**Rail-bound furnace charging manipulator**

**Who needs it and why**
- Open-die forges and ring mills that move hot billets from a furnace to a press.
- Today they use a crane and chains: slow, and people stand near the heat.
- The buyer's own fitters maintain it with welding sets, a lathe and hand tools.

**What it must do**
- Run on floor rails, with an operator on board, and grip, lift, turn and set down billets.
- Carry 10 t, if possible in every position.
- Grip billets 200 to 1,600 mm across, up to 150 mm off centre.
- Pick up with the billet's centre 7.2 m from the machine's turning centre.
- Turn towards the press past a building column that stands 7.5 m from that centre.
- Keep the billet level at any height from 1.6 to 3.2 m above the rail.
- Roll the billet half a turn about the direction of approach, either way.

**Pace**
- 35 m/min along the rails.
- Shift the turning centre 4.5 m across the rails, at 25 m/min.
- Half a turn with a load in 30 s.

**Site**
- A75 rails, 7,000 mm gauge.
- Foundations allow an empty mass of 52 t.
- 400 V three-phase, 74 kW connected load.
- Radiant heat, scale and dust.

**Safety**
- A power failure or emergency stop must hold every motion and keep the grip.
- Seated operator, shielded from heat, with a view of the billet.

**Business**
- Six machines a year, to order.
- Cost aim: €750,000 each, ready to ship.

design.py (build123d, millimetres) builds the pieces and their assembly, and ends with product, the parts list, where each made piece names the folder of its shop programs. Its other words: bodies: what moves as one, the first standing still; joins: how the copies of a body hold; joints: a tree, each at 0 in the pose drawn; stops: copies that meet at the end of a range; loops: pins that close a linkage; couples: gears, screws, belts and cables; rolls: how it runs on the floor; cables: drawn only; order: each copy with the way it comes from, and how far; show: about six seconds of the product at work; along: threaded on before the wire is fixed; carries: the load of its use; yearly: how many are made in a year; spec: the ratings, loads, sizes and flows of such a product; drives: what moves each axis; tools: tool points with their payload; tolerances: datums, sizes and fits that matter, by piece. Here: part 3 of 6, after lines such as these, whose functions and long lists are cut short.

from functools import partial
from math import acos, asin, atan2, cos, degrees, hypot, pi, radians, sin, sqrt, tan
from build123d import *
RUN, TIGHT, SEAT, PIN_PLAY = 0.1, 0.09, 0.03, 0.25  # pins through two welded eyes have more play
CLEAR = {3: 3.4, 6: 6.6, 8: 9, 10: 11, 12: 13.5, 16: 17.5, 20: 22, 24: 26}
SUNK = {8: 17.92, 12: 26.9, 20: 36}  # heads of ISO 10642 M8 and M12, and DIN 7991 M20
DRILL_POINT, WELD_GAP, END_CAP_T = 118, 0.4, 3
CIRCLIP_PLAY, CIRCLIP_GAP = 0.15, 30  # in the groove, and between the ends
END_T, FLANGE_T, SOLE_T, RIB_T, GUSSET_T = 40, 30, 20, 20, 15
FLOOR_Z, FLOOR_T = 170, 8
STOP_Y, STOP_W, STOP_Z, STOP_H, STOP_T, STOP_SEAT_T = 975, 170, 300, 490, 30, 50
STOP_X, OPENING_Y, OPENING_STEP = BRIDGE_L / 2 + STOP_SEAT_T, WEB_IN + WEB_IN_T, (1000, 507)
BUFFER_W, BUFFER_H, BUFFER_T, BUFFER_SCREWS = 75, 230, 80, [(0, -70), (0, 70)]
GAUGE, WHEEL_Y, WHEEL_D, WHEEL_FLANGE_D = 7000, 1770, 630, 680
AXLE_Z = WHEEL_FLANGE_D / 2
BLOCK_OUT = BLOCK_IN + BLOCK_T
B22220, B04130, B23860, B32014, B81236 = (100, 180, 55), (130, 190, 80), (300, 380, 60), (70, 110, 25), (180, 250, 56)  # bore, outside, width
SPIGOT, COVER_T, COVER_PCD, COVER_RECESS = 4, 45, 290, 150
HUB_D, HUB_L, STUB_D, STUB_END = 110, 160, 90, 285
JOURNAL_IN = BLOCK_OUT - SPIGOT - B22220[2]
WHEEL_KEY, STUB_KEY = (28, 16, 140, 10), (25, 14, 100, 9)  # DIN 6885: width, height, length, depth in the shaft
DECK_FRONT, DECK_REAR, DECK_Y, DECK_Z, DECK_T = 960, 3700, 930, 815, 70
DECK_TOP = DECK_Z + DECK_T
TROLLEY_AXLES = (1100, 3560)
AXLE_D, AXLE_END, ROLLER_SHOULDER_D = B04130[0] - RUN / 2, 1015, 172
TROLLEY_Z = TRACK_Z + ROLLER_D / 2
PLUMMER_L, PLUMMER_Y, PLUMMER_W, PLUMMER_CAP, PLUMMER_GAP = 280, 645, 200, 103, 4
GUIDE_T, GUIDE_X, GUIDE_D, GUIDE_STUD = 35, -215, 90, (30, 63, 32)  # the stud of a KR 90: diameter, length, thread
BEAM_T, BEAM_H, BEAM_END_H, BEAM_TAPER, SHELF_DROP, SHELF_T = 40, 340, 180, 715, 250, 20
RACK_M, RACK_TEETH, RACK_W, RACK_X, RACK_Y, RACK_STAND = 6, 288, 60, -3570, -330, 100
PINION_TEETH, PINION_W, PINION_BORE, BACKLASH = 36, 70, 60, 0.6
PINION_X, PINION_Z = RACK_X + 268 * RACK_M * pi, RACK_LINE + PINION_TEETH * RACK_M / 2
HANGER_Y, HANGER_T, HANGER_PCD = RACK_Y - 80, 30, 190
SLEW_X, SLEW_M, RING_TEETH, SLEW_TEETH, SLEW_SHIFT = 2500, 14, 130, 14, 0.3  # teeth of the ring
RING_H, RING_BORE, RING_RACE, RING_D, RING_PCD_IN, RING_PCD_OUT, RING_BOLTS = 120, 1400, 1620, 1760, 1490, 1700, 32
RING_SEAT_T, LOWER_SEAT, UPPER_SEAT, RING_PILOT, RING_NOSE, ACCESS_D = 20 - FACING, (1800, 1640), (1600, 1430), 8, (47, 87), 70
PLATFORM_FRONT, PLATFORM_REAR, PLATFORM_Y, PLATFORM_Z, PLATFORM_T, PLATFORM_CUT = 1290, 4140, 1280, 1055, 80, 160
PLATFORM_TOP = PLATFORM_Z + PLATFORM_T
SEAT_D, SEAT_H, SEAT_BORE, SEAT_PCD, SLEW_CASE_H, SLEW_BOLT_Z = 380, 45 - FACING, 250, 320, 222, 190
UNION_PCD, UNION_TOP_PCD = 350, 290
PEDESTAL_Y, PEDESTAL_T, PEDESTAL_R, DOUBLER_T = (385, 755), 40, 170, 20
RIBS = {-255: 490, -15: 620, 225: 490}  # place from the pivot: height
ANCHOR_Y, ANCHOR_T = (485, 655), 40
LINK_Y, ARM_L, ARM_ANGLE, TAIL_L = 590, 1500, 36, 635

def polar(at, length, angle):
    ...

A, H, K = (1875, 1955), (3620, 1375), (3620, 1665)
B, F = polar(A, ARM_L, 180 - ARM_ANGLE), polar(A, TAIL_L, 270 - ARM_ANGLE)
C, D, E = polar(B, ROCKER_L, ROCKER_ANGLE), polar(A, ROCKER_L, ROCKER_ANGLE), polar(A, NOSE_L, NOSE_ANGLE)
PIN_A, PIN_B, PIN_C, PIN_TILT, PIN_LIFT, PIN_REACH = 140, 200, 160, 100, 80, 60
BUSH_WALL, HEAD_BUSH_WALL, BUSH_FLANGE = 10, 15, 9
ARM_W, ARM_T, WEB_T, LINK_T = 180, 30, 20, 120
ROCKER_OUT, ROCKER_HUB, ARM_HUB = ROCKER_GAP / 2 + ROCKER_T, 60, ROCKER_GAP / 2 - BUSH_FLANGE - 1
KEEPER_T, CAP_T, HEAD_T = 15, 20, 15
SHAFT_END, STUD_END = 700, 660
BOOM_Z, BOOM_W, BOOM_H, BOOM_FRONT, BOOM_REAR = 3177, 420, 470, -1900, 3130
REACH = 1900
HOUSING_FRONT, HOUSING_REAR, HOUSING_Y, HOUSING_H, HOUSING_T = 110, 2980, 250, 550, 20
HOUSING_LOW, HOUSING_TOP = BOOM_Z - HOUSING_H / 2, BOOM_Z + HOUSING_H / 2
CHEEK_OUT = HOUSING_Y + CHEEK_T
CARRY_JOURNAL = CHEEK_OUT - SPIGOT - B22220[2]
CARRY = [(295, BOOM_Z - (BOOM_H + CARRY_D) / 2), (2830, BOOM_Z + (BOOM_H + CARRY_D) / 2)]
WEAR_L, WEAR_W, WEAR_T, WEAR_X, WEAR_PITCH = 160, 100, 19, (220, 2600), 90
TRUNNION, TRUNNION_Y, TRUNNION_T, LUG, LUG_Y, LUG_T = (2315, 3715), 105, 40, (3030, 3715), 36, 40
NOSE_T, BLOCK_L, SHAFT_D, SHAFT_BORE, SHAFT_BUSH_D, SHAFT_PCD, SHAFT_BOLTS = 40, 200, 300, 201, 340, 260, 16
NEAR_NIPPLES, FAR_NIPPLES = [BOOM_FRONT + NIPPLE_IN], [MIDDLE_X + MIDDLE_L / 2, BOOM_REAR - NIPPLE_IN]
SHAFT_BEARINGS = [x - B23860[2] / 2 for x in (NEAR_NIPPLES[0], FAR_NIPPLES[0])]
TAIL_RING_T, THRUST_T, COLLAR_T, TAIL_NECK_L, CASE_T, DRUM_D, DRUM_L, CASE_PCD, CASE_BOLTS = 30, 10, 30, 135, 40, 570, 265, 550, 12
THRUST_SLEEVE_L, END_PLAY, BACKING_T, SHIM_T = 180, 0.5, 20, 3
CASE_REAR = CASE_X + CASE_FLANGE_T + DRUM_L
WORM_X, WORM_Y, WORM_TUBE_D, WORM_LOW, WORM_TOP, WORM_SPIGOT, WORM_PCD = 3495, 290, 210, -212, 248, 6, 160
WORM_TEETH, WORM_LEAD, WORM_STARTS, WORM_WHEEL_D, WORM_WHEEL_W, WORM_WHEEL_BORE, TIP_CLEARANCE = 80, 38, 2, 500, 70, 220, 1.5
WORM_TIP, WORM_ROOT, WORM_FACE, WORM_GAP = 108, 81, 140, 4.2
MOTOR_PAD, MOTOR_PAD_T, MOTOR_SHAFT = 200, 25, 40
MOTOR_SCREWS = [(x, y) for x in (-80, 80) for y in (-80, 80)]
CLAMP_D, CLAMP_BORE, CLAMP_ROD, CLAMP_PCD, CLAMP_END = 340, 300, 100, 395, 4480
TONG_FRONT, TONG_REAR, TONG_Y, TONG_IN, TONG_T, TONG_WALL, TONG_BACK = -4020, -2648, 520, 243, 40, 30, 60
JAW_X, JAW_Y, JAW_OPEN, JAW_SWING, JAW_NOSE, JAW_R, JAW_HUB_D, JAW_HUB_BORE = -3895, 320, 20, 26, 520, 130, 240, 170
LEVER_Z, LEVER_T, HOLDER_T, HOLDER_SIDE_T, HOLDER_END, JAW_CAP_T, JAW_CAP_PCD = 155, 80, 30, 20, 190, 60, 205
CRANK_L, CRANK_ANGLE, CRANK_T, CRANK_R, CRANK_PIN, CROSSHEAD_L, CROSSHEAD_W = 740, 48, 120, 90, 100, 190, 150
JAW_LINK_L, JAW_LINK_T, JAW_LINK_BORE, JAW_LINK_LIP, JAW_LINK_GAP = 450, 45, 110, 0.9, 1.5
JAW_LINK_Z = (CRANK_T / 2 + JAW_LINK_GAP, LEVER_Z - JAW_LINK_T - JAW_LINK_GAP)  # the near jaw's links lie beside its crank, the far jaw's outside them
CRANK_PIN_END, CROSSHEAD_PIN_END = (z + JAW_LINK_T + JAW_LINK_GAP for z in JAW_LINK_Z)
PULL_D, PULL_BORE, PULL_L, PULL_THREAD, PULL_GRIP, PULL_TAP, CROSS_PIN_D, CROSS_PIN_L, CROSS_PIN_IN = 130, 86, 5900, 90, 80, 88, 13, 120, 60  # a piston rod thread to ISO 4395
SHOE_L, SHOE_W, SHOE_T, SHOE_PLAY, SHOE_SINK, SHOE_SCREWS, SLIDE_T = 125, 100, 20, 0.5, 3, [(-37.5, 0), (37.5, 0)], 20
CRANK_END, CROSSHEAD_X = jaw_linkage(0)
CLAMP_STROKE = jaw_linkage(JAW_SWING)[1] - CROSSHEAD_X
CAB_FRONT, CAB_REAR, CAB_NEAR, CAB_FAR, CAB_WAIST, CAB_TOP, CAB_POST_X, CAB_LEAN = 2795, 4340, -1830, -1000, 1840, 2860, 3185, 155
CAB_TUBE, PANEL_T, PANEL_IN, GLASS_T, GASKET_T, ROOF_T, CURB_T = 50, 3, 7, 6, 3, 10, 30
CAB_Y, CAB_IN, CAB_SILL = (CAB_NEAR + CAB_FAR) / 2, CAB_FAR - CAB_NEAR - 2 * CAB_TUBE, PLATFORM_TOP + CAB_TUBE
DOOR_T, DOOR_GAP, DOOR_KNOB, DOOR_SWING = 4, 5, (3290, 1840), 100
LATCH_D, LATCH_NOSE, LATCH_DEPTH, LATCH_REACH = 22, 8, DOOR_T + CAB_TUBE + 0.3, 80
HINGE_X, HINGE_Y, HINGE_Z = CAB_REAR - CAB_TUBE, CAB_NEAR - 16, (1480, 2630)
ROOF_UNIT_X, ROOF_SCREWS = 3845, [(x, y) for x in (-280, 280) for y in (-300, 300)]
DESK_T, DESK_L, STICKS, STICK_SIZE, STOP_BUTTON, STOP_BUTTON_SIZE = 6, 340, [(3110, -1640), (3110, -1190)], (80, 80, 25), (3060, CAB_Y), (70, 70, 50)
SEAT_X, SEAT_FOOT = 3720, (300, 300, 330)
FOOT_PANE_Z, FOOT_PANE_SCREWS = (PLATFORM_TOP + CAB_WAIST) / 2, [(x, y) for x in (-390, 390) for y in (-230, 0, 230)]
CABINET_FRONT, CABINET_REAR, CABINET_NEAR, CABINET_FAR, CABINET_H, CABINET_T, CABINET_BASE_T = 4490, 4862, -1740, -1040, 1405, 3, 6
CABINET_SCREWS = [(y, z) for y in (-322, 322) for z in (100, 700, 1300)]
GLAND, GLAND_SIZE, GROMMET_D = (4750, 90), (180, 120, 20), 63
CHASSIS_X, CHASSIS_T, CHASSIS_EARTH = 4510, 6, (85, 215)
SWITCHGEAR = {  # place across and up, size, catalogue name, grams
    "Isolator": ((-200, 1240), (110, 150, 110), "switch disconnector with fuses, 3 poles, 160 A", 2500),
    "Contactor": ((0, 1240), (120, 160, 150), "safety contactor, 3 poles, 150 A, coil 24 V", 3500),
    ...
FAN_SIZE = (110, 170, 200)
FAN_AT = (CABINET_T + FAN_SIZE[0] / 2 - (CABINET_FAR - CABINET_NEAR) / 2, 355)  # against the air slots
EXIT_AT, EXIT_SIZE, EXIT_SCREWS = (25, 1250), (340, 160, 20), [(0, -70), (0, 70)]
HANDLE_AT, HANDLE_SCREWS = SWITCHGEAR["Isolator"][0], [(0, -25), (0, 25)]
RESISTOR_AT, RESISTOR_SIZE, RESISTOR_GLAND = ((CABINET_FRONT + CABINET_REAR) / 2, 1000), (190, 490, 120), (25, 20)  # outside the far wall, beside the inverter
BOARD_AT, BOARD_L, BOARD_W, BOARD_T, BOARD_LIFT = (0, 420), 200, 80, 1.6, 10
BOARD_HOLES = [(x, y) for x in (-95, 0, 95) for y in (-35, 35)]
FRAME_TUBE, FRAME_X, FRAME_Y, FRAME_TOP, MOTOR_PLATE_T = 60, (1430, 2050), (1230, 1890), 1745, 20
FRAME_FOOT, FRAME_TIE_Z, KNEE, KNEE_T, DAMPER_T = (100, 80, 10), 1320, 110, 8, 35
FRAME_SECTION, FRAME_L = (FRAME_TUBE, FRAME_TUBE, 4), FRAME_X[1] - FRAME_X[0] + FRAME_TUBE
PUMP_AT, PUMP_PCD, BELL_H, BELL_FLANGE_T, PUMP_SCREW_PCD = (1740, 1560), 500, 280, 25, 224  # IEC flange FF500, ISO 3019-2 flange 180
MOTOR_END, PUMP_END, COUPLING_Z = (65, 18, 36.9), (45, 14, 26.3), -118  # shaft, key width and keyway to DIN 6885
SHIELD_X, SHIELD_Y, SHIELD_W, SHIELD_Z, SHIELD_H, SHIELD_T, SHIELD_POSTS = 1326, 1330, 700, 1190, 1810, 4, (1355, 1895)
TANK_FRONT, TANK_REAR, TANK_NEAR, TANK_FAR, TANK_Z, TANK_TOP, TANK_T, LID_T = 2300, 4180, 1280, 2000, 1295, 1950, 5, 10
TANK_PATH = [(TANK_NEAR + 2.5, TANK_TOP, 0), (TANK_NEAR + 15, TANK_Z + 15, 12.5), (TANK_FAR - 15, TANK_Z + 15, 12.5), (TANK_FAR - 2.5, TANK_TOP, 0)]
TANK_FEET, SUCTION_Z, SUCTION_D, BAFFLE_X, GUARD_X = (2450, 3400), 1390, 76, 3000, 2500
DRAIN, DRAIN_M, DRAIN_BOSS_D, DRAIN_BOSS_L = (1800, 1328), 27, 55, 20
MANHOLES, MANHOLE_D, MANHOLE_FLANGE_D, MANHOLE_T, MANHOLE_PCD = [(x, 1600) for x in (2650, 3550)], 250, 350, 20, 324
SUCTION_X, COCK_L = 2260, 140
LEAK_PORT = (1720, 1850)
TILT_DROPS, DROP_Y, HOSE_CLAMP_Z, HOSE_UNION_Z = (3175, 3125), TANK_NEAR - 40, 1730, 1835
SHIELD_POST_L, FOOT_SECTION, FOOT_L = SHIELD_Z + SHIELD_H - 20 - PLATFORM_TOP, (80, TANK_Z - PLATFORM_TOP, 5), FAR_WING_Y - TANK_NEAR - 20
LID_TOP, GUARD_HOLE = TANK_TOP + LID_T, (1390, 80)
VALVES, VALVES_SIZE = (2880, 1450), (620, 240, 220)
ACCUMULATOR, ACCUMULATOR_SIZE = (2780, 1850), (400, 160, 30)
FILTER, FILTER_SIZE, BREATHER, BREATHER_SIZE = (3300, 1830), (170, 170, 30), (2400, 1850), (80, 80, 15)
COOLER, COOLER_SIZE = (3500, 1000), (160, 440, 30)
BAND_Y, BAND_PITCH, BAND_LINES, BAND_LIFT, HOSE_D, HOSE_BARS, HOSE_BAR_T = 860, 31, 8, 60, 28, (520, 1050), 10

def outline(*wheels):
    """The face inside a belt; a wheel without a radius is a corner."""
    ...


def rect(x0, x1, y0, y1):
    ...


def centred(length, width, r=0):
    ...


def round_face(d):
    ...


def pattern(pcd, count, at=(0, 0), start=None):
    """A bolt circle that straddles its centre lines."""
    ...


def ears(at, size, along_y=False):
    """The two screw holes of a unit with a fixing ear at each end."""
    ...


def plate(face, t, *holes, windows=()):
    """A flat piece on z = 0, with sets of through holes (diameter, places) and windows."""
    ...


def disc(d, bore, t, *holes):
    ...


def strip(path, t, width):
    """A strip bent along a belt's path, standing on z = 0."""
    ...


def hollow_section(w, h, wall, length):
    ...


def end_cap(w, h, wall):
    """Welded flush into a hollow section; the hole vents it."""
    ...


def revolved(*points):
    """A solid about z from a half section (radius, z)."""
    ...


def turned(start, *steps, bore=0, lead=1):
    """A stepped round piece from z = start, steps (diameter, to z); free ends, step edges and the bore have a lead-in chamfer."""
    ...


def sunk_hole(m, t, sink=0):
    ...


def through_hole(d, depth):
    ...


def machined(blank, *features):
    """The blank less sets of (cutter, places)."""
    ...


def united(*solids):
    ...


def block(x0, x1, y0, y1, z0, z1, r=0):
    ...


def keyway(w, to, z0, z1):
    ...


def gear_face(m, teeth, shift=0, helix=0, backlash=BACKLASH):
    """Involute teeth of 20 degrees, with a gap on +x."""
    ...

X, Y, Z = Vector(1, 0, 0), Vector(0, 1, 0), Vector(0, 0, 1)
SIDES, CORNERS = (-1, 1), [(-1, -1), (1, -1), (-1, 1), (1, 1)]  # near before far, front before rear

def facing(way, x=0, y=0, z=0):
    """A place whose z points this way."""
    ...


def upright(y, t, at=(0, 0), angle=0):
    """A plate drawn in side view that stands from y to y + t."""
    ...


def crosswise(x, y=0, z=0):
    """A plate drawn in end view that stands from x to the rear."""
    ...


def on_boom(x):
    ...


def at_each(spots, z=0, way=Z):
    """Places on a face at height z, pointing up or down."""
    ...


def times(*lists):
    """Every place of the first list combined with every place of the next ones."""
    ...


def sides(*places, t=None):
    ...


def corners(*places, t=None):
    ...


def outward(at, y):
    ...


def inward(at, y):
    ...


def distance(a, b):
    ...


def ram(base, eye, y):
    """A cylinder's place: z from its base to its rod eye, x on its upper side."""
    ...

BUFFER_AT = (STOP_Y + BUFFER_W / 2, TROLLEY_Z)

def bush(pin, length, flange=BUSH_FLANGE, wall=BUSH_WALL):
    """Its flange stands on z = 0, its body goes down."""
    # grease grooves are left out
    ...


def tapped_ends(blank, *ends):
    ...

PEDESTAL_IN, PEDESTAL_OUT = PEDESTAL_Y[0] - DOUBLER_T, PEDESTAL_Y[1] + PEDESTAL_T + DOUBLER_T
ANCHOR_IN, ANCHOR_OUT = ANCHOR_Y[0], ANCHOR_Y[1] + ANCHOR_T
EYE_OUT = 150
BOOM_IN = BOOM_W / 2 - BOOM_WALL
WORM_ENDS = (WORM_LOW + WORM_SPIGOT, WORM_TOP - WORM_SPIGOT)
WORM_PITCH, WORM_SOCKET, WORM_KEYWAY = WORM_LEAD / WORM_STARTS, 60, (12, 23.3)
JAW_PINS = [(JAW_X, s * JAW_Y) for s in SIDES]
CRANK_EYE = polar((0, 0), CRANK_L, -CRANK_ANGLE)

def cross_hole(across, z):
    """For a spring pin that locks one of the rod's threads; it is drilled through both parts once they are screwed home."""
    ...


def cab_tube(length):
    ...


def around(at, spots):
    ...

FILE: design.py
COVER_UNIT_SCREWS = around(EXIT_AT, EXIT_SCREWS) + around(HANDLE_AT, HANDLE_SCREWS)


def make_cabinet_cover():
    """The isolator's shaft comes through it, and the air leaves by its slots."""
    half, slots = (CABINET_FAR - CABINET_NEAR) / 2 - 2, [Pos(EXIT_AT[0], EXIT_AT[1] + z) * centred(300, 10, 4) for z in range(-50, 60, 20)]
    return plate(rect(-half, half, 2, CABINET_H - 2), CABINET_T, (CLEAR[6], CABINET_SCREWS + COVER_UNIT_SCREWS), (22, [HANDLE_AT]), windows=slots)


GEAR_SCREWS = [p for at, size, *_ in SWITCHGEAR.values() for p in ears(at, size)] + ears(FAN_AT, FAN_SIZE, True)


def make_chassis():
    half = (CABINET_FAR - CABINET_NEAR) / 2 - CABINET_T
    return plate(rect(-half, half, 0, CABINET_H - 40), CHASSIS_T, (6, [*GEAR_SCREWS, CHASSIS_EARTH]), (3, [(BOARD_AT[0] + x, BOARD_AT[1] + y) for x, y in BOARD_HOLES]))


def make_valve_board():
    return plate(centred(BOARD_L, BOARD_W), BOARD_T, (3.2, BOARD_HOLES))


# ---------------------------------------------------------------- power unit


def make_frame_post():
    return hollow_section(*FRAME_SECTION, FRAME_TOP - FRAME_TUBE - FRAME_FOOT[2] - PLATFORM_TOP)


def make_frame_foot():
    return plate(centred(*FRAME_FOOT[:2]), FRAME_FOOT[2])


def make_frame_tie():
    return hollow_section(*FRAME_SECTION, FRAME_L - 2 * FRAME_TUBE)


def make_frame_knee():
    return plate(outline((0, 0), (0, -KNEE), (KNEE, 0)), KNEE_T)


def make_frame_beam():
    return hollow_section(*FRAME_SECTION, FRAME_L)


def make_frame_cap():
    return end_cap(*FRAME_SECTION)


def make_motor_plate():
    face = centred(FRAME_L, FRAME_Y[1] - FRAME_Y[0] + FRAME_TUBE)
    return plate(face, MOTOR_PLATE_T, (420, [(0, 0)]), (CLEAR[16], pattern(PUMP_PCD, 8, start=0)))


def make_shield_post():
    return cab_tube(SHIELD_POST_L)


def make_heat_shield():
    return plate(rect(0, SHIELD_W, 0, SHIELD_H), SHIELD_T)


def make_tank_foot():
    return hollow_section(*FOOT_SECTION, FOOT_L)


def make_foot_cap():
    return end_cap(*FOOT_SECTION)


MANHOLE_PLACES = [facing(Y, x, TANK_FAR, z) for x, z in MANHOLES]


def make_tank_shell():
    """Its far wall has a cleaning opening on each side of the baffle."""
    openings = [facing(X, TANK_FAR, z, x - TANK_FRONT - TANK_T) for x, z in MANHOLES]
    return machined(strip(TANK_PATH, TANK_T, TANK_REAR - TANK_FRONT - 2 * TANK_T), (through_hole(MANHOLE_D, TANK_T), openings))


def make_cleaning_flange():
    return disc(MANHOLE_FLANGE_D, MANHOLE_D, MANHOLE_T, (12, pattern(MANHOLE_PCD, 4)))


def tank_end(*holes):
    return plate(rect(TANK_NEAR, TANK_FAR, TANK_Z, TANK_TOP), TANK_T, *holes)


def make_tank_front():
    return tank_end((SUCTION_D + WELD_GAP, [(PUMP_AT[1], SUCTION_Z)]), (DRAIN_M + 5, [LEAK_PORT]))


def make_tank_back():
    return tank_end((DRAIN_M + 5, [DRAIN]))


def make_drain_boss():
    return disc(DRAIN_BOSS_D, DRAIN_M, DRAIN_BOSS_L)


def make_tank_baffle():
    """Keeps the returning oil from the suction pipe; the cut corners let the tank drain."""
    y0, y1, z0, cut = TANK_NEAR + TANK_T, TANK_FAR - TANK_T, TANK_Z + TANK_T, 60
    return plate(outline((y0 + cut, z0), (y1 - cut, z0), (y1, z0 + cut), (y1, z0 + 420), (y0, z0 + 420), (y0, z0 + cut)), TANK_T)


def make_tank_lid():
    units = ears(VALVES, VALVES_SIZE) + ears(ACCUMULATOR, ACCUMULATOR_SIZE) + ears(FILTER, FILTER_SIZE) + ears(BREATHER, BREATHER_SIZE)
    return plate(rect(TANK_FRONT, TANK_REAR, TANK_NEAR, TANK_FAR), LID_T, (10, units), (130, [FILTER]), (50, [BREATHER]))


def make_valve_guard():
    return plate(rect(TANK_NEAR + 10, TANK_NEAR + 450, 0, 480), TANK_T, (GROMMET_D, [GUARD_HOLE]))


def make_suction_pipe():
    return disc(SUCTION_D, SUCTION_D - 8, TANK_FRONT + 100 - SUCTION_X)


# ---------------------------------------------------------------- bought parts

HEXAGON = {24: (36, 15), 30: (46, 22)}  # across flats, height
SOCKET_HEAD = {3: 5.5, 6: 10, 8: 13, 10: 16, 12: 18, 16: 24, 20: 30}
# Screws of M16 and over are class 10.9, those of the shaft and hub 12.9; all go in with thread locker
SCREWS = {
    "Block bolt": ("ISO4017", 24, 70), "Stop bolt": ("ISO4017", 24, 70), "Cover screw": ("ISO10642", 12, 75), "Travel drive screw": ("ISO4762", 12, 50),
    "Plummer bolt": ("ISO4762", 20, 180), "Hanger screw": ("ISO4762", 12, 45), "Bracket screw": ("ISO4762", 12, 25), "Buffer screw": ("ISO4762", 12, 60),
    "Inner ring bolt": ("ISO4017", 24, 180), "Outer ring bolt": ("ISO4017", 24, 130), "Slew drive bolt": ("ISO4762", 16, 220), "Union foot screw": ("ISO4762", 12, 35),
    "Union head screw": ("ISO10642", 12, 100), "Switch screw": ("ISO4762", 6, 20), "Keeper screw": ("DIN 7991", 20, 50), "Roller cover screw": ("ISO10642", 12, 50),
    "Pad screw": ("ISO10642", 8, 30), "Nose screw": ("DIN 7991", 20, 80), "Shaft bolt": ("ISO4762", 20, 100), "Case screw": ("ISO4762", 16, 70),
    "Clamp flange screw": ("ISO4762", 20, 70), "Worm cap screw": ("ISO10642", 12, 45), "Roll motor screw": ("ISO4762", 12, 45), "Tong screw": ("ISO10642", 12, 45),
    "Guard screw": ("ISO4762", 16, 50), "Port screw": ("ISO4762", 8, 25), "Cab bolt": ("ISO4762", 10, 20), "Roof screw": ("ISO4762", 10, 55),
    "Cabinet bolt": ("ISO4762", 10, 25), "Cabinet screw": ("ISO4762", 6, 12), "Board screw": ("ISO4762", 3, 16), "Gear screw": ("ISO4762", 6, 16),
    "Desk screw": ("ISO4762", 6, 16), "Foot screw": ("ISO4762", 10, 20), "Motor bolt": ("ISO4762", 16, 65), "Pump screw": ("ISO4762", 16, 45),
    "Hub bolt": ("ISO4762", 20, 220), "Box screw": ("ISO4762", 6, 16), "Earth screw": ("ISO4762", 6, 10), "Stop screw": ("ISO4762", 12, 50),
    "Shoe screw": ("ISO10642", 12, 45), "Damper screw": ("ISO4762", 16, 40), "Cleaning screw": ("ISO4762", 12, 30), "Pane screw": ("ISO4762", 6, 16),
    "Resistor screw": ("ISO4762", 6, 16),
}
EAR_T, EARTH_LUG_T, EARTH_LUG_L, EARTH_LUG_Z = 8, 2, 34, 5.5


def rod(d, z0, z1, bore=0):
    return Pos(0, 0, z0) * disc(d, bore, z1 - z0)


def hexagon(across, z0, z1, bore=0):
    return Pos(0, 0, z0) * plate(outline(*pattern(across / cos(pi / 6), 6, start=0)), z1 - z0, *([(bore, [(0, 0)])] if bore else []))


def screw(name):
    kind, m, length = SCREWS[name]
    if kind == "ISO4017":
        return united(rod(m, -length, 0), hexagon(HEXAGON[m][0], 0, HEXAGON[m][1]))
    if kind == "ISO4762":
        return machined(revolved((0, -length), (m / 2, -length), (m / 2, 0), (SOCKET_HEAD[m] / 2, 0), (SOCKET_HEAD[m] / 2, m), (0, m)), (hexagon(0.8 * m, m / 2, m), [Pos()]))
    return machined(revolved((0, -length), (m / 2, -length), (m / 2, (m - SUNK[m]) / 2), (SUNK[m] / 2, 0), (0, 0)), (hexagon(0.6 * m, -0.35 * m, 0), [Pos()]))


def bearing_ring(size, inner):
    """The inner ring is drawn with its rollers, which run in the outer ring's track."""
    d, outer, w = size
    r = (d + outer) / 4 + 1 + (0 if inner else 0.05)
    track = [(r, 0), (r, 0.2 * w), (r + (outer - d) / 10, w / 2), (r, 0.8 * w), (r, w)]
    seat = [(d / 2 + 1, w), (d / 2, w - 1), (d / 2, 1), (d / 2 + 1, 0)] if inner else [(outer / 2 - 1, 0), (outer / 2, 1), (outer / 2, w - 1), (outer / 2 - 1, w)]
    return revolved(*seat, *(track if inner else reversed(track)))


def circlip(size, in_bore):
    """As it sits in its groove, on z = 0."""
    groove, t, width, hole = size
    middle = groove - width if in_bore else groove + width
    eyes = [polar((0, 0), middle / 2, s * degrees((CIRCLIP_GAP + width) / middle)) for s in SIDES]
    return machined(disc(middle + width, middle - width, t, (hole, eyes)), (keyway(CIRCLIP_GAP, middle, 0, t), [Pos()]))


def key(size):
    w, h, length, depth = size
    return Pos(0, 0, -depth) * plate(outline((-(length - w) / 2, 0, w / 2), ((length - w) / 2, 0, w / 2)), h)


def boxed(size, along_y=False):
    """A unit on z = 0 with a fixing ear at each end."""
    length, width, h = size
    foot = centred(min(length, 30), width + 60) if along_y else centred(length + 60, min(width, 30))
    return united(plate(centred(length, width, 5), h), plate(foot, EAR_T, (CLEAR[10] if size in HEAVY_UNITS else CLEAR[6], ears((0, 0), size, along_y))))


HEAVY_UNITS = [SEAT_FOOT, VALVES_SIZE, ACCUMULATOR_SIZE, FILTER_SIZE, BREATHER_SIZE, COOLER_SIZE]


def make_crane_wheel():
    tread, rim, hub = WHEEL_D / 2, WHEEL_FLANGE_D / 2, HUB_L / 2
    half = [(HUB_D / 2, hub - 1), (HUB_D / 2 + 1, hub), (95, hub), (105, 16), (tread - 45, 16), (tread - 35, 70), (rim, 70), (rim, 52), (tread, 45)]
    return machined(revolved(*[(r, -z) for r, z in half], *reversed(half)), (keyway(WHEEL_KEY[0], 61.4, -hub, hub), [Pos()]))


TRAVEL_HUB_L = STUB_END - BLOCK_OUT + 5


def make_travel_drive():
    """Its terminal box looks toward the girder."""
    case = united(disc(340, 0, 25, (CLEAR[12], pattern(COVER_PCD, 6))), rod(B22220[1] - RUN, -SPIGOT, 0, COVER_RECESS), turned(25, (260, 120), (250, 185), (190, 205), lead=4))
    return machined(united(case, block(-185, -100, -45, 45, 60, 170, 10)), (rod(130.2, 0, TRAVEL_HUB_L), [Pos()]))


def make_travel_output():
    return machined(turned(-SPIGOT, (130, TRAVEL_HUB_L - RUN), bore=STUB_D), (keyway(STUB_KEY[0], 50.4, -SPIGOT, TRAVEL_HUB_L), [Pos()]))


def make_stop_buffer():
    return machined(plate(centred(BUFFER_W, BUFFER_H, 10), BUFFER_T), (through_hole(12, 25), at_each(BUFFER_SCREWS, 0, -Z)))


def make_set_screw():
    return machined(rod(12, -16, 0), (hexagon(6, -5, 0), [Pos()]))


def dowel(size):
    d, length = size
    return turned(0, (d, length), lead=d / 10)


def make_guide_roller():
    return turned(-35, (GUIDE_D, -2), (53, 0), GUIDE_STUD[:2])


PINION_FACE = RACK_Y - PINION_W / 2 - HANGER_Y

def make_traverse_drive():
    case = united(turned(-440, (150, -230), (165, -20), lead=4), Pos(0, 0, -20) * disc(220, 0, 20, (CLEAR[12], pattern(HANGER_PCD, 8))), rod(150 - RUN, 0, HANGER_T - 2))
    return machined(case, (rod(80.2, -80, HANGER_T), [Pos()]))


def make_traverse_output():
    end = PINION_FACE + PINION_W
    return tapped_ends(united(turned(-79.9, (80, PINION_FACE), (PINION_BORE - SEAT, end)), keyway(18, 34, PINION_FACE + 2, end - 4)), end)


def ring_race(gap):
    r, low, high = RING_RACE / 2 - gap, RING_NOSE[0] + gap, RING_NOSE[1] - gap
    return [(r, low), (r + 20, low), (r + 20, high), (r, high)]


def make_outer_ring():
    """Stands on the lower seat, with the teeth."""
    teeth = Pos(0, 0, 10) * plate(gear_face(SLEW_M, RING_TEETH, -SLEW_SHIFT, backlash=1.2), RING_H - 10, (RING_D, [(0, 0)]))
    r, pilot = RING_RACE / 2, LOWER_SEAT[1] / 2 - RUN
    body = revolved((r, -RING_PILOT), (pilot - 1, -RING_PILOT), (pilot, 1 - RING_PILOT), (pilot, 0), (RING_D / 2, 0), (RING_D / 2, RING_H), (r, RING_H), *reversed(ring_race(0)))
    return united(machined(body, (through_hole(24, 55), at_each(pattern(RING_PCD_OUT, RING_BOLTS), 0, -Z))), teeth)


def make_inner_ring():
    r, pilot, top = RING_RACE / 2 - 0.1, UPPER_SEAT[1] / 2 - RUN, PLATFORM_Z - DECK_TOP - 2 * RING_SEAT_T
    collar = (pilot, top), (pilot, top + RING_PILOT - 1), (pilot - 1, top + RING_PILOT), (RING_BORE / 2, top + RING_PILOT)
    body = revolved((RING_BORE / 2, top - RING_H), (r, top - RING_H), *ring_race(0.1), (r, top), *collar)
    return machined(body, (through_hole(CLEAR[24], RING_H), at_each(pattern(RING_PCD_IN, RING_BOLTS), top)))


SLEW_DRIVE_Z = PLATFORM_TOP + SEAT_H


def make_slew_drive():
    """Its pilot sets the mesh. The long bolts go in from above, so that it is changed with the ring in place."""
    steps = (SEAT_BORE - RUN, 0), (SEAT_D, 50), (344, 66), (SEAT_D, 85), (368, 180), (376, 195), (368, 203), (376, SLEW_CASE_H)
    head = machined(block(-60, 60, -60, 60, SLEW_CASE_H, 320, 8), (through_hole(30, 10), [facing(-X, -60, 0, 270)]))
    studs = [Pos(*at) * rod(14, 50, 62) for at in pattern(362, 24, start=0)]
    case = united(turned(PLATFORM_Z - 10 - SLEW_DRIVE_Z, *steps, lead=2), head, *studs, Pos(-100, -20) * hexagon(24, SLEW_CASE_H, SLEW_CASE_H + 10))
    bolts = at_each(pattern(SEAT_PCD, 8), SLEW_CASE_H)
    return machined(case, (rod(120.2, -200, 0), [Pos()]), (through_hole(CLEAR[16], SLEW_CASE_H), bolts), (through_hole(26, SLEW_CASE_H - SLEW_BOLT_Z), bolts))


def make_slew_pinion():
    top = PLATFORM_Z - 15 - SLEW_DRIVE_Z
    return united(Pos(0, 0, top - 125) * plate(gear_face(SLEW_M, SLEW_TEETH, SLEW_SHIFT, backlash=1.2), 125), rod(120, top, -0.1))


SHELF_Z = DECK_Z - SHELF_DROP + SHELF_T
UNION_H = PLATFORM_Z - SHELF_Z


def make_union_stator():
    return machined(united(disc(390, 0, 18, (CLEAR[12], pattern(UNION_PCD, 4))), rod(300, 18, 245)), (rod(120.2, 20, 245), [Pos()]))


def make_union_rotor():
    return machined(turned(20.1, (120, 247), (260, UNION_H - 25), (330, UNION_H)), (through_hole(12, 25), at_each(pattern(UNION_TOP_PCD, 4), UNION_H)))


def eye(pin_d, r, width, neck, to):
    """A cylinder's eye about y, whose neck runs along z."""
    ends = [(neck / 2, to), (-neck / 2, to)]
    return upright(-width / 2, width) * plate(outline((0, 0, r), *(ends if to > 0 else ends[::-1])), width, (pin_d, [(0, 0)]))


def barrel(outside, bore, rod_d, ends, room, ports):
    """Tube with cap and gland; the ports stand on its +x side."""
    tube = machined(turned(ends[0], (outside, ends[1]), lead=6), (rod(bore, *room), [Pos()]), (rod(rod_d + 0.2, room[1], ends[1]), [Pos()]))
    return united(tube, *[facing(X, 0, 0, z) * rod(40, outside / 2 - 8, outside / 2 + h) for z, h in ports])


def piston_rod(bore, rod_d, piston, length, *rod_eye):
    pin_d, r, width = rod_eye
    return united(rod(bore - 0.2, *piston), rod(rod_d, piston[1], length - r + 10), Pos(0, 0, length) * eye(pin_d, r, width, min(rod_d, 1.4 * r), -r))


LIFT_L, TILT_L, REACH_L = distance(H, F), distance(K, E), distance(TRUNNION, LUG)
LIFT_PORTS, TILT_PORTS, REACH_PORTS = [(615, 70), (695, 70)], [(300, 60), (650, 60)], [(305, 100), (455, 70)]
ANCHOR_GAP = ANCHOR_Y[1] - ANCHOR_Y[0] - ANCHOR_T


def make_lift_barrel():
    return united(barrel(250, 200, 110, (145, 1235), (175, 1170), LIFT_PORTS), eye(PIN_LIFT, 95, ANCHOR_GAP - 2, 150, 150))


def make_lift_rod():
    return piston_rod(200, 110, (LIFT_L - 1220, LIFT_L - 1140), LIFT_L, PIN_LIFT, 100, ARM_W - 2 * ARM_T - 2)


def make_tilt_barrel():
    return united(barrel(290, 250, 125, (180, 775), (220, 700), TILT_PORTS), eye(PIN_TILT, 105, ANCHOR_GAP - 2, 170, 185))


def make_tilt_rod():
    return piston_rod(250, 125, (TILT_L - 735, TILT_L - 635), TILT_L, PIN_TILT, 105, LINK_T - 2)


REACH_CAP, REACH_PISTON = -1790, 100


def make_reach_barrel():
    front = REACH_CAP - 35
    tube = barrel(160, 125, 70, (front, 550), (REACH_CAP, REACH_CAP + REACH_PISTON + REACH), REACH_PORTS)
    collar = machined(block(-95, 95, 1 - TRUNNION_Y, TRUNNION_Y - 1, -70, 70, 30), (rod(150, -70, 70), [Pos()]))
    with BuildPart() as pipe:
        with BuildLine():
            FilletPolyline((72, 0, front + 50), (128, 0, front + 50), (128, 0, REACH_PORTS[0][0]), radius=35)
        with BuildSketch(Plane((72, 0, front + 50), z_dir=X)):
            Circle(17)
        sweep()
    return machined(united(tube, collar, pipe.part), (through_hole(PIN_REACH, 37), [facing(Y * s, 0, s * (TRUNNION_Y - 1)) for s in SIDES]))


def make_reach_rod():
    return piston_rod(125, 70, (REACH_CAP, REACH_CAP + REACH_PISTON), REACH_L, PIN_REACH, 60, 2 * LUG_Y - 2)


CLAMP_X = CASE_REAR + CASE_T
CLAMP_ROOM, CLAMP_PISTON, CLAMP_PORTS = 215, 120, [(630, 70), (740, 70)]
PULL_X = CROSSHEAD_X + CROSSHEAD_L


def make_clamp_barrel():
    """Flanged at its gland; z runs to the rear, the ports stand on +x."""
    length, room, r = CLAMP_END - CLAMP_X, CLAMP_ROOM + CLAMP_PISTON + CLAMP_STROKE, CLAMP_D / 2
    tube = united(revolved((0, 0), (r, 0), (r, length - 20), (r - 20, length), (0, length)), disc(450, 0, 40, (CLEAR[20], pattern(CLAMP_PCD, 8))), rod(159, -30, 0))
    ports = [facing(X, 0, 0, z) * rod(40, r - 10, r + h) for z, h in CLAMP_PORTS]
    pipe = Pos(r + 22, 0, 0) * rod(32, 30, CLAMP_PORTS[0][0])
    return machined(united(tube, *ports, pipe), (rod(CLAMP_BORE, CLAMP_ROOM, room), [Pos()]), (rod(CLAMP_ROD + 0.2, -30, CLAMP_ROOM), [Pos()]))


def make_clamp_rod():
    """The rod turns with the tongs in a thrust bearing inside the piston, which isn't drawn."""
    start = PULL_X + PULL_L - CLAMP_X
    blank = united(rod(PULL_THREAD, start - PULL_GRIP, start), rod(CLAMP_ROD, start, CLAMP_ROOM), rod(CLAMP_BORE - 0.2, CLAMP_ROOM, CLAMP_ROOM + CLAMP_PISTON))
    return machined(blank, (through_hole(CROSS_PIN_D, CLAMP_ROD), [facing(X, CLAMP_ROD / 2, 0, start - CROSS_PIN_IN)]))


def make_pull_stud():
    return machined(disc(PULL_THREAD, 0, 2 * PULL_GRIP), *[cross_hole(PULL_THREAD, PULL_GRIP + s * CROSS_PIN_IN) for s in SIDES])


def make_spring_pin():
    return turned(-CROSS_PIN_L / 2, (CROSS_PIN_D + 2 * SEAT, CROSS_PIN_L / 2), bore=8, lead=0.8)


def make_rod_bush():
    return turned(0, (PULL_D + 2 * BUSH_WALL + TIGHT, TONG_BACK), bore=PULL_D + 0.3)


def make_jaw_bush():
    return bush(PIN_A, LEVER_T - 2, flange=TONG_IN - LEVER_Z - LEVER_T - 0.5)


def make_jaw_link_bush():
    return turned(-JAW_LINK_LIP, (JAW_LINK_BORE + TIGHT, JAW_LINK_T + JAW_LINK_LIP), bore=CRANK_PIN + TIGHT + PIN_PLAY)


def make_shoe():
    return machined(plate(centred(SHOE_L, SHOE_W), SHOE_T), (sunk_hole(12, SHOE_T, SHOE_SINK), at_each(SHOE_SCREWS, SHOE_T)))


WHEEL_R = WORM_TEETH * WORM_PITCH / 2 / pi
THROAT_R = WORM_ROOT / 2 + TIP_CLEARANCE


def worm_wheel_gap(z):
    """The gap on +x that the worm's thread rolls out, in the plane at z from the wheel's middle."""

    def thread_flank(depth, side):
        r = hypot(depth, z)
        half = (WORM_PITCH - WORM_GAP + BACKLASH) / 2 - (r - WORM_ROOT / 2) * tan(radians(20))
        return Vector(WORM_Y - depth, WORM_LEAD * atan2(z, depth) / 2 / pi + side * half)

    def touch(depth, side):
        at = thread_flank(depth, side)
        slope = thread_flank(depth + 0.01, side) - at
        y = (WHEEL_R - at.X) * slope.X / slope.Y
        return Vector(at.X, y, z).rotate(Axis.Z, degrees((at.Y - y) / WHEEL_R))

    outer = max(sqrt(max(THROAT_R**2 - z**2, 0)), WORM_Y - WORM_WHEEL_D / 2) - 1
    inner = sqrt((WORM_TIP / 2 + TIP_CLEARANCE) ** 2 - z**2)
    left, right = ([touch(depth, side) for depth in (outer, (outer + inner) / 2, inner)] for side in SIDES)
    return Wire([Edge.make_three_point_arc(*left), Edge.make_line(left[2], right[2]), Edge.make_three_point_arc(*right[::-1]), Edge.make_line(right[0], left[0])])


def make_worm_wheel():
    """Throated: its teeth wrap the worms, and touch them along lines."""
    half = WORM_WHEEL_W / 2
    blank = Pos(0, 0, -half) * disc(WORM_WHEEL_D, WORM_WHEEL_BORE, WORM_WHEEL_W, (CLEAR[20], pattern(SHAFT_PCD, SHAFT_BOLTS)))
    gap = Solid.make_loft([worm_wheel_gap((half + 0.5) * k / 3) for k in range(-3, 4)])
    return machined(blank, (Solid.make_torus(WORM_Y, THROAT_R), [Pos()]), (gap, [Rot(0, 0, 360 * k / WORM_TEETH) for k in range(WORM_TEETH)]))


MOTOR_Z = WORM_TOP + MOTOR_PAD_T
MOTOR_PORTS = [facing(X, 105, y, 235) for y in (-24, 24)]


def make_roll_motor():
    drop = MOTOR_PAD_T + WORM_SPIGOT
    case = united(plate(centred(MOTOR_PAD, MOTOR_PAD, 15), 25, (CLEAR[12], MOTOR_SCREWS)), rod(B32014[1] - PIN_PLAY, -drop, 0), turned(25, (132, 60), (140, 270), lead=3), block(0, 105, -48, 48, 200, 268, 6))
    return machined(case, (rod(96, -drop, 3 - drop), [Pos()]), (rod(50.2, -drop, 60), [Pos()]), (through_hole(24, 16), MOTOR_PORTS))


def make_roll_motor_shaft():
    top = WORM_ENDS[1] - MOTOR_Z
    return united(turned(top - WORM_SOCKET + 2, (MOTOR_SHAFT - 2 * RUN, top), (50, 59.9)), keyway(12, 23, top - WORM_SOCKET + 4, top - 2))


def make_port_fitting():
    return united(rod(24, -14, 0), hexagon(32, 0, 14), rod(24, 14, 30), hexagon(32, 30, 52), rod(26, 52, 90))


NIPPLE_SHANK = {6: 4.5, 10: 6, 20: 10}


def nipple(m):
    return united(rod(m, -NIPPLE_SHANK[m], 0), hexagon(m + 1 + m // 20, 0, 4), turned(4, (5, 7), (6.5, 10), lead=0.3))


def make_earth_lug():
    palm = plate(outline((0, 0, 7), (22, 0, 4)), EARTH_LUG_T, (6.4, [(0, 0)]))
    return united(palm, facing(X, z=EARTH_LUG_Z) * rod(10, 14, EARTH_LUG_L))


def make_drain_plug():
    return machined(turned(-16, (DRAIN_M, 0), (32, 4)), (hexagon(12, -7, 4), [Pos()]))


def make_leak_oil_tee():
    return united(rod(DRAIN_M, -16, 0), hexagon(32, 0, 12), rod(26, 12, 60), facing(-Y, z=35) * rod(22, 0, 35))


def make_cleaning_cover():
    return united(disc(MANHOLE_FLANGE_D, 0, 12, (CLEAR[12], pattern(MANHOLE_PCD, 4))), turned(12, (MANHOLE_D, 22), lead=4))


def make_suction_valve():
    """Shuts the tank off while the pump is changed."""
    body = turned(0, (SUCTION_D, 25), (130, COCK_L - 25), (SUCTION_D, COCK_L), lead=3)
    lever = united(rod(24, 60, 90), Pos(0, 0, 90) * plate(outline((-150, 0, 10), (0, 0, 18)), 8))
    return machined(united(body, Plane((0, 0, COCK_L / 2), x_dir=Z, z_dir=Y).location * lever), (rod(SUCTION_D - 8, 0, COCK_L), [Pos()]))


def make_hose_clamp():
    """Its weld plate lies on y = 0."""
    off, pitch = DROP_Y - TANK_NEAR, TILT_DROPS[0] - TILT_DROPS[1]
    return plate(rect(-48, 48, off - 25, 0), 30, (HOSE_D, [(s * pitch / 2, off) for s in SIDES]))


def make_hose_union():
    return united(hexagon(41, -22, -4, HOSE_D), rod(34, -4, 4, HOSE_D), hexagon(41, 4, 22, HOSE_D))


def grommet(shape, t):
    """Buttons into a wall from z = 0 to t; shape(by) is the wall's opening, grown."""
    return machined(united(plate(shape(0), t), Pos(0, 0, -3) * plate(shape(5), 3), Pos(0, 0, t) * plate(shape(5), 3)), (plate(shape(-4), t + 6), [Pos(0, 0, -3)]))


def make_cabinet_grommet():
    return grommet(lambda by: centred(GLAND_SIZE[0] + 2 * by, GLAND_SIZE[1] + 2 * by, GLAND_SIZE[2] + by), CABINET_T)


def round_grommet(t):
    return grommet(lambda by: round_face(GROMMET_D + 2 * by), t)


def make_isolator():
    size = SWITCHGEAR["Isolator"][1]
    return machined(boxed(size), (through_hole(12.2, 25), [Pos(0, 0, size[2])]))


def make_isolator_handle():
    """Takes a padlock; its shaft reaches back into the isolator, and holds the cover shut while the power is on."""
    reach = CABINET_REAR + CABINET_T - CHASSIS_X - CHASSIS_T - SWITCHGEAR["Isolator"][1][2] + 20
    handle = united(plate(centred(70, 70, 8), 16), rod(44, 16, 26), block(-12, 12, -30, 75, 26, 50, 8), rod(12, -reach, 0))
    return machined(handle, (through_hole(6, 12), at_each(HANDLE_SCREWS, 0, -Z)))


def make_filter_fan():
    """Draws air through the slots and its mat, and blows it across the cabinet."""
    mouths = [facing(X * s, s * FAN_SIZE[0] / 2, 0, 115) for s in SIDES]
    return machined(boxed(FAN_SIZE, True), (through_hole(150, 20), mouths))


def make_braking_resistor():
    """Its leads leave at the back, through a gland that reaches into the cabinet."""
    return united(boxed(RESISTOR_SIZE, True), rod(RESISTOR_GLAND[0], -RESISTOR_GLAND[1], 0))


def make_exit_filter():
    louvres = [Pos(0, z) * centred(300, 10, 4) for z in range(-50, 60, 20)]
    return machined(plate(centred(*EXIT_SIZE[:2], 8), EXIT_SIZE[2], windows=louvres), (through_hole(6, 12), at_each(EXIT_SCREWS, 0, -Z)))


def make_foot_pane():
    return plate(centred(CAB_FAR - CAB_NEAR, CAB_WAIST - PLATFORM_TOP - 40), GLASS_T, (CLEAR[6], FOOT_PANE_SCREWS))


def make_hinge_post():
    stop = Rot(0, 0, 180 + DOOR_SWING)
    return united(rod(20, -50, 0), rod(10, 0, 40), block(0, 35, 4, CAB_NEAR - HINGE_Y, -50, 0), stop * block(4, 30, HINGE_Y - DOOR_Y, -4, -50, 0))


def make_hinge_leaf():
    return machined(united(rod(20, 0, 50), block(-32, 0, 0, CAB_NEAR - HINGE_Y - DOOR_T, 0, 50)), (rod(10.1, 0, 41), [Pos()]))


KNOB_Z = LATCH_NOSE + 0.1


def make_latch_body():
    """Its threaded nose stands through the door, whose outer face is z = 0."""
    return turned(0.1 - LATCH_DEPTH, (30, -DOOR_T), (LATCH_D, LATCH_NOSE), bore=12.1, lead=0.5)


def make_latch_bolt():
    """The tongue turns behind the door post; its tail is the inside handle."""
    tongue = Pos(0, 0, -LATCH_DEPTH - 6) * plate(outline((15 - LATCH_REACH, 0, 15), (40, 0, 10)), 6)
    return united(tongue, rod(12, -LATCH_DEPTH, KNOB_Z), rod(10, KNOB_Z, KNOB_Z + 12))


def make_door_knob():
    return machined(turned(KNOB_Z, (18, 18), (32, 30)), (rod(10, KNOB_Z, KNOB_Z + 15), [Pos()]))


def make_roof_unit():
    with BuildPart() as part:
        with BuildSketch():
            Rectangle(765, 750)
        with BuildSketch(Plane((8, 0, 165))):
            Rectangle(610, 715)
        loft()
        fillet(part.edges().group_by(Axis.Z)[-1] + part.edges().group_by(Axis.Z)[1], 22)
        add(block(-215, 250, -305, 305, 160, 171, 10))
        with Locations((85, -345, 150), (85, 345, 150)):
            Box(115, 60, 50, mode=Mode.SUBTRACT)
    return machined(part.part, (through_hole(10, 22), at_each(ROOF_SCREWS, 0, -Z)))


def make_seat():
    top = SEAT_FOOT[2]
    return united(boxed(SEAT_FOOT), block(-140, 140, -230, 230, top, top + 110, 50), Pos(110, 0, top + 60) * Rot(0, 8, 0) * block(-40, 40, -220, 220, 0, 560, 30))


def make_joystick():
    return united(boxed(STICK_SIZE), turned(STICK_SIZE[2], (50, 60), (20, 100), (42, 210), lead=4))


def make_stop_button():
    return united(boxed(STOP_BUTTON_SIZE), turned(STOP_BUTTON_SIZE[2], (22, 65), (40, 80), lead=3))


def make_pump_motor():
    fins = [Rot(0, 0, 15 * k) * block(200, 225, -4, 4, 90, 640) for k in range(24)]
    body = united(disc(550, 0, 22, (CLEAR[16], pattern(PUMP_PCD, 8))), turned(22, (440, 90), (410, 640), (450, 800), lead=4), *fins)
    return machined(united(body, block(190, 300, -70, 70, 200, 400, 10)), (rod(230.2, 40, 600), [Pos()]), (rod(75.2, 0, 40), [Pos()]))


def make_pump_rotor():
    d, w, to = MOTOR_END
    return united(turned(-140, (d, 0), (75, 40.1), (230, 599.9)), keyway(w, to - 0.4, -135, -10))


def make_bell_housing():
    cone = revolved((90, -BELL_H), (150, -BELL_H), (205, 0), (205, BELL_FLANGE_T), (190, BELL_FLANGE_T), (190, 0), (140, 30 - BELL_H), (90, 30 - BELL_H))
    bell = united(cone, disc(550, 400, BELL_FLANGE_T, (CLEAR[16], pattern(PUMP_PCD, 8))))
    return machined(bell, (through_hole(16, 30), at_each(pattern(PUMP_SCREW_PCD, 4), -BELL_H, -Z)), (through_hole(90, 100), [facing(-Y, 0, -210, -150)]))


def make_damper_ring():
    return machined(disc(550, 420, DAMPER_T), (through_hole(16, 24), at_each(pattern(PUMP_PCD, 8), DAMPER_T) + at_each(pattern(PUMP_PCD, 8, start=0), 0, -Z)))


PUMP_Z = FRAME_TOP + MOTOR_PLATE_T + DAMPER_T - BELL_H


def make_pump():
    heads = [Pos(45 * sx, 45 * sy) * rod(18, 125, 137) for sx, sy in CORNERS]
    suction = facing(X, 0, 0, SUCTION_Z - PUMP_Z) * united(block(-60, 60, -60, 60, 60, 125, 12), rod(96, 125, 140), *heads)
    case = united(Pos(0, 0, -20) * disc(270, 0, 20, (CLEAR[16], pattern(PUMP_SCREW_PCD, 4))), turned(-290, (170, -20), lead=8), rod(179.9, 0, 10), suction)
    return machined(case, (rod(110.2, -220, -60), [Pos()]), (rod(50.2, -60, 10), [Pos()]))


def make_pump_shaft():
    d, w, to = PUMP_END
    return united(turned(-219.9, (110, -60.1), (50, 80), (d, 160)), keyway(w, to - 0.3, 85, 155))


def make_pump_coupling():  # two keyed hubs and a spider, drawn as one piece that is pressed on
    hubs = [(PUMP_END, 80 - BELL_H, COUPLING_Z), (MOTOR_END, COUPLING_Z, BELL_FLANGE_T - 40)]
    return united(*[machined(rod(130, z0, z1, d), (keyway(w, to, z0, z1), [Pos()])) for (d, w, to), z0, z1 in hubs])


def make_valve_bank():
    coils = [facing(Y, 70 * (k - 3.5), 0, 150) * rod(50, -VALVES_SIZE[1] / 2 + 10, VALVES_SIZE[1] / 2 + 80) for k in range(8)]
    return united(boxed(VALVES_SIZE), *coils)


def make_accumulator():
    return united(boxed(ACCUMULATOR_SIZE), facing(X, 0, 0, 120) * turned(-195, (200, 195), lead=45))


def make_cooler():
    return united(boxed(COOLER_SIZE, True), block(-70, 70, -60, 60, 20, 250), block(-80, 80, -210, 210, 240, 800, 10))


# ---------------------------------------------------------------- where the pieces lie


def copies(part, places):
    return [place * part for place in places]


def lifted(z):
    return [Pos(0, 0, z)]


def both_ends(z):
    """On a shaft about z: at -z pointing down, and at z pointing up."""
    return [Rot(180, 0, 0) * Pos(0, 0, z), Pos(0, 0, z)]


def tube_ends(tubes, length):
    return times(tubes, [Pos(), Pos(0, 0, length - END_CAP_T)])


def cab_sides(*places, t=None):
    return times([Pos(0, CAB_Y, 0)], sides(*places, t=t))


def rocker_web(at, angle, off):
    """A plate across the rocker that runs at this angle, off to the left of a pin."""
    (x, z), (nx, nz), (ox, oz) = polar((0, 0), 1, angle), polar((0, 0), 1, angle + 90), polar(at, off, angle + 90)
    return sides(Plane((ox, LINK_Y, oz), x_dir=(x, 0, z), z_dir=(nx, 0, nz)).location)


def boss_ribs(at, d, angles):
    return [facing(Y, at[0], CHEEK_OUT, at[1]) * Rot(0, 0, a) * Pos(d / 2, 0, 0) * upright(-RIB_T / 2, RIB_T) for a in angles]


def pedestal_ribs(heights):
    faces = (PEDESTAL_Y[0], 180), (PEDESTAL_Y[1] + PEDESTAL_T, 0)
    return sides(*[Pos(A[0] + x, y, PLATFORM_TOP) * Rot(0, 0, turn) * crosswise(-RIB_T / 2) for y, turn in faces for x, h in RIBS.items() if h in heights], t=RIB_T)


WHEELS = sides(*[facing(X, s * GAUGE / 2, WHEEL_Y, AXLE_Z) for s in SIDES])
WHEEL_COVERS, TRAVEL_DRIVES = (times(WHEELS, [end]) for end in both_ends(BLOCK_OUT))
STOP_BACKS = corners(crosswise(STOP_X + STOP_T, *BUFFER_AT))
AXLES = [facing(Y, x, 0, TROLLEY_Z) for x in TROLLEY_AXLES]
AXLE_ENDS = [Pos(x, 0, TROLLEY_Z) * Rot(0, 0, turn) * facing(Y) for turn in (180, 0) for x in TROLLEY_AXLES]
TROLLEY_MIDDLE, GUIDE_Z = sum(TROLLEY_AXLES) / 2, TROLLEY_Z - PLUMMER_CAP - GUIDE_T
GUIDE = Pos(TROLLEY_AXLES[1] - TROLLEY_MIDDLE, PLUMMER_Y, GUIDE_Z)
TROLLEY = [Pos(TROLLEY_MIDDLE, 0, 0)]
STAND = crosswise(RACK_X, RACK_Y, FLOOR_Z + RACK_STAND / 2)
HANGER = facing(Y, PINION_X, HANGER_Y, PINION_Z)
PINION = HANGER * Rot(0, 0, 180 / PINION_TEETH)
SLEW, UNION = Pos(SLEW_X, 0, DECK_TOP + RING_SEAT_T), Pos(SLEW_X, 0, SHELF_Z)
CARRIERS = [facing(Y, x, 0, z) for x, z in CARRY]
WEAR_PADS = [
    *sides(*[facing(-Y, x, HOUSING_Y - HOUSING_T, BOOM_Z) for x in WEAR_X]),
    facing(-Z, WEAR_X[0], 0, HOUSING_TOP - HOUSING_T),
    facing(Z, WEAR_X[1], 0, HOUSING_LOW + HOUSING_T),
]
SPHERICALS = times(WHEELS, both_ends(JOURNAL_IN)) + times(CARRIERS, both_ends(CARRY_JOURNAL))
ROLLER_COVERS = times(CARRIERS, both_ends(CHEEK_OUT))
PIN_HEADS = [outward(A, PEDESTAL_OUT), outward(E, LINK_Y + ROCKER_OUT), inward(F, LINK_Y - ARM_W / 2), outward(K, ANCHOR_OUT), outward(H, ANCHOR_OUT)]
LINKS, HEAD_BOSSES = sides(upright(LINK_Y - LINK_T / 2, LINK_T, D, -ARM_ANGLE), t=LINK_T), outward(B, HOUSING_Y)
JAWS = [Pos(JAW_X, 0, BOOM_Z) * Rot(turn, 0, 0) * Pos(0, JAW_Y, 0) * Rot(0, 0, -JAW_OPEN) for turn in (180, 0)]
CROSSHEAD, JAW_LINK_ANGLE = Pos(CROSSHEAD_X, 0, BOOM_Z), degrees(asin(-CRANK_END[1] / JAW_LINK_L))
LINK_KEEPERS = times([JAWS[0] * Pos(*CRANK_EYE)], both_ends(CRANK_PIN_END)) + times([CROSSHEAD], both_ends(CROSSHEAD_PIN_END))
KEEPERS = {  # places and thickness; each has one countersunk screw
    "Small keeper": ([*inward(E, LINK_Y - ROCKER_OUT), *inward(K, ANCHOR_IN), *inward(H, ANCHOR_IN), PINION * Pos(0, 0, PINION_FACE + PINION_W), *LINK_KEEPERS], KEEPER_T),
    "Large keeper": (inward(A, PEDESTAL_IN) + inward(D, LINK_Y - EYE_OUT), KEEPER_T),
    "Pin flag": (sides(facing(Y, D[0], LINK_Y + EYE_OUT, D[1]) * Rot(0, 0, -35)), KEEPER_T),
    "Tail flag": (sides(facing(Y, F[0], LINK_Y + ARM_W / 2, F[1]) * Rot(0, 0, -35)), KEEPER_T),
    "Axle keeper": (times(AXLE_ENDS, lifted(AXLE_END)), KEEPER_T),
    "Stud cap": (outward(C, STUD_END), CAP_T),
    "Shaft cap": (outward(B, SHAFT_END), CAP_T),
    "Jaw pin cap": (at_each(JAW_PINS, BOOM_Z + TONG_IN + TONG_T), CAP_T),
}
ALONG_ARM = Pos(A[0], 0, A[1]) * Rot(0, ARM_ANGLE, 0) * Pos(0, 0, BAND_LIFT)
LIFTS, TILTS, REACHER = [ram(H, F, s * LINK_Y) for s in SIDES], [ram(K, E, s * LINK_Y) for s in SIDES], ram(TRUNNION, LUG, 0)
WORM_TUBES = [Plane((WORM_X, s * WORM_Y, BOOM_Z), x_dir=Y * -s, z_dir=Z).location for s in SIDES]
WORM_BEARINGS = times(WORM_TUBES, [Pos(0, 0, WORM_ENDS[0]), Pos(0, 0, WORM_ENDS[1] - B32014[2])])
WORM_CAPS = times(WORM_TUBES, [facing(-Z, z=WORM_LOW - SHIM_T)])
CLAMP = on_boom(CLAMP_X) * Rot(0, 0, 90)
SPACER = on_boom(SHAFT_BEARINGS[0] + B23860[2])
NOSE, GUARD = facing(-X, BOOM_FRONT, 0, BOOM_Z), facing(-X, TONG_FRONT, 0, BOOM_Z)
LEVERS = [Pos(0, 0, -LEVER_Z - LEVER_T), Pos(0, 0, LEVER_Z)]

JAW_LINKS = [CROSSHEAD * Rot(0, 0, 180 + s * JAW_LINK_ANGLE) * Pos(0, 0, z) for s, off in zip(SIDES, JAW_LINK_Z) for z in (-off - JAW_LINK_T, off)]
BOOM_NIPPLES = [facing(Y * s, x, s * BOOM_IN, BOOM_Z) for s, places in zip(SIDES, (NEAR_NIPPLES, FAR_NIPPLES)) for x in places]
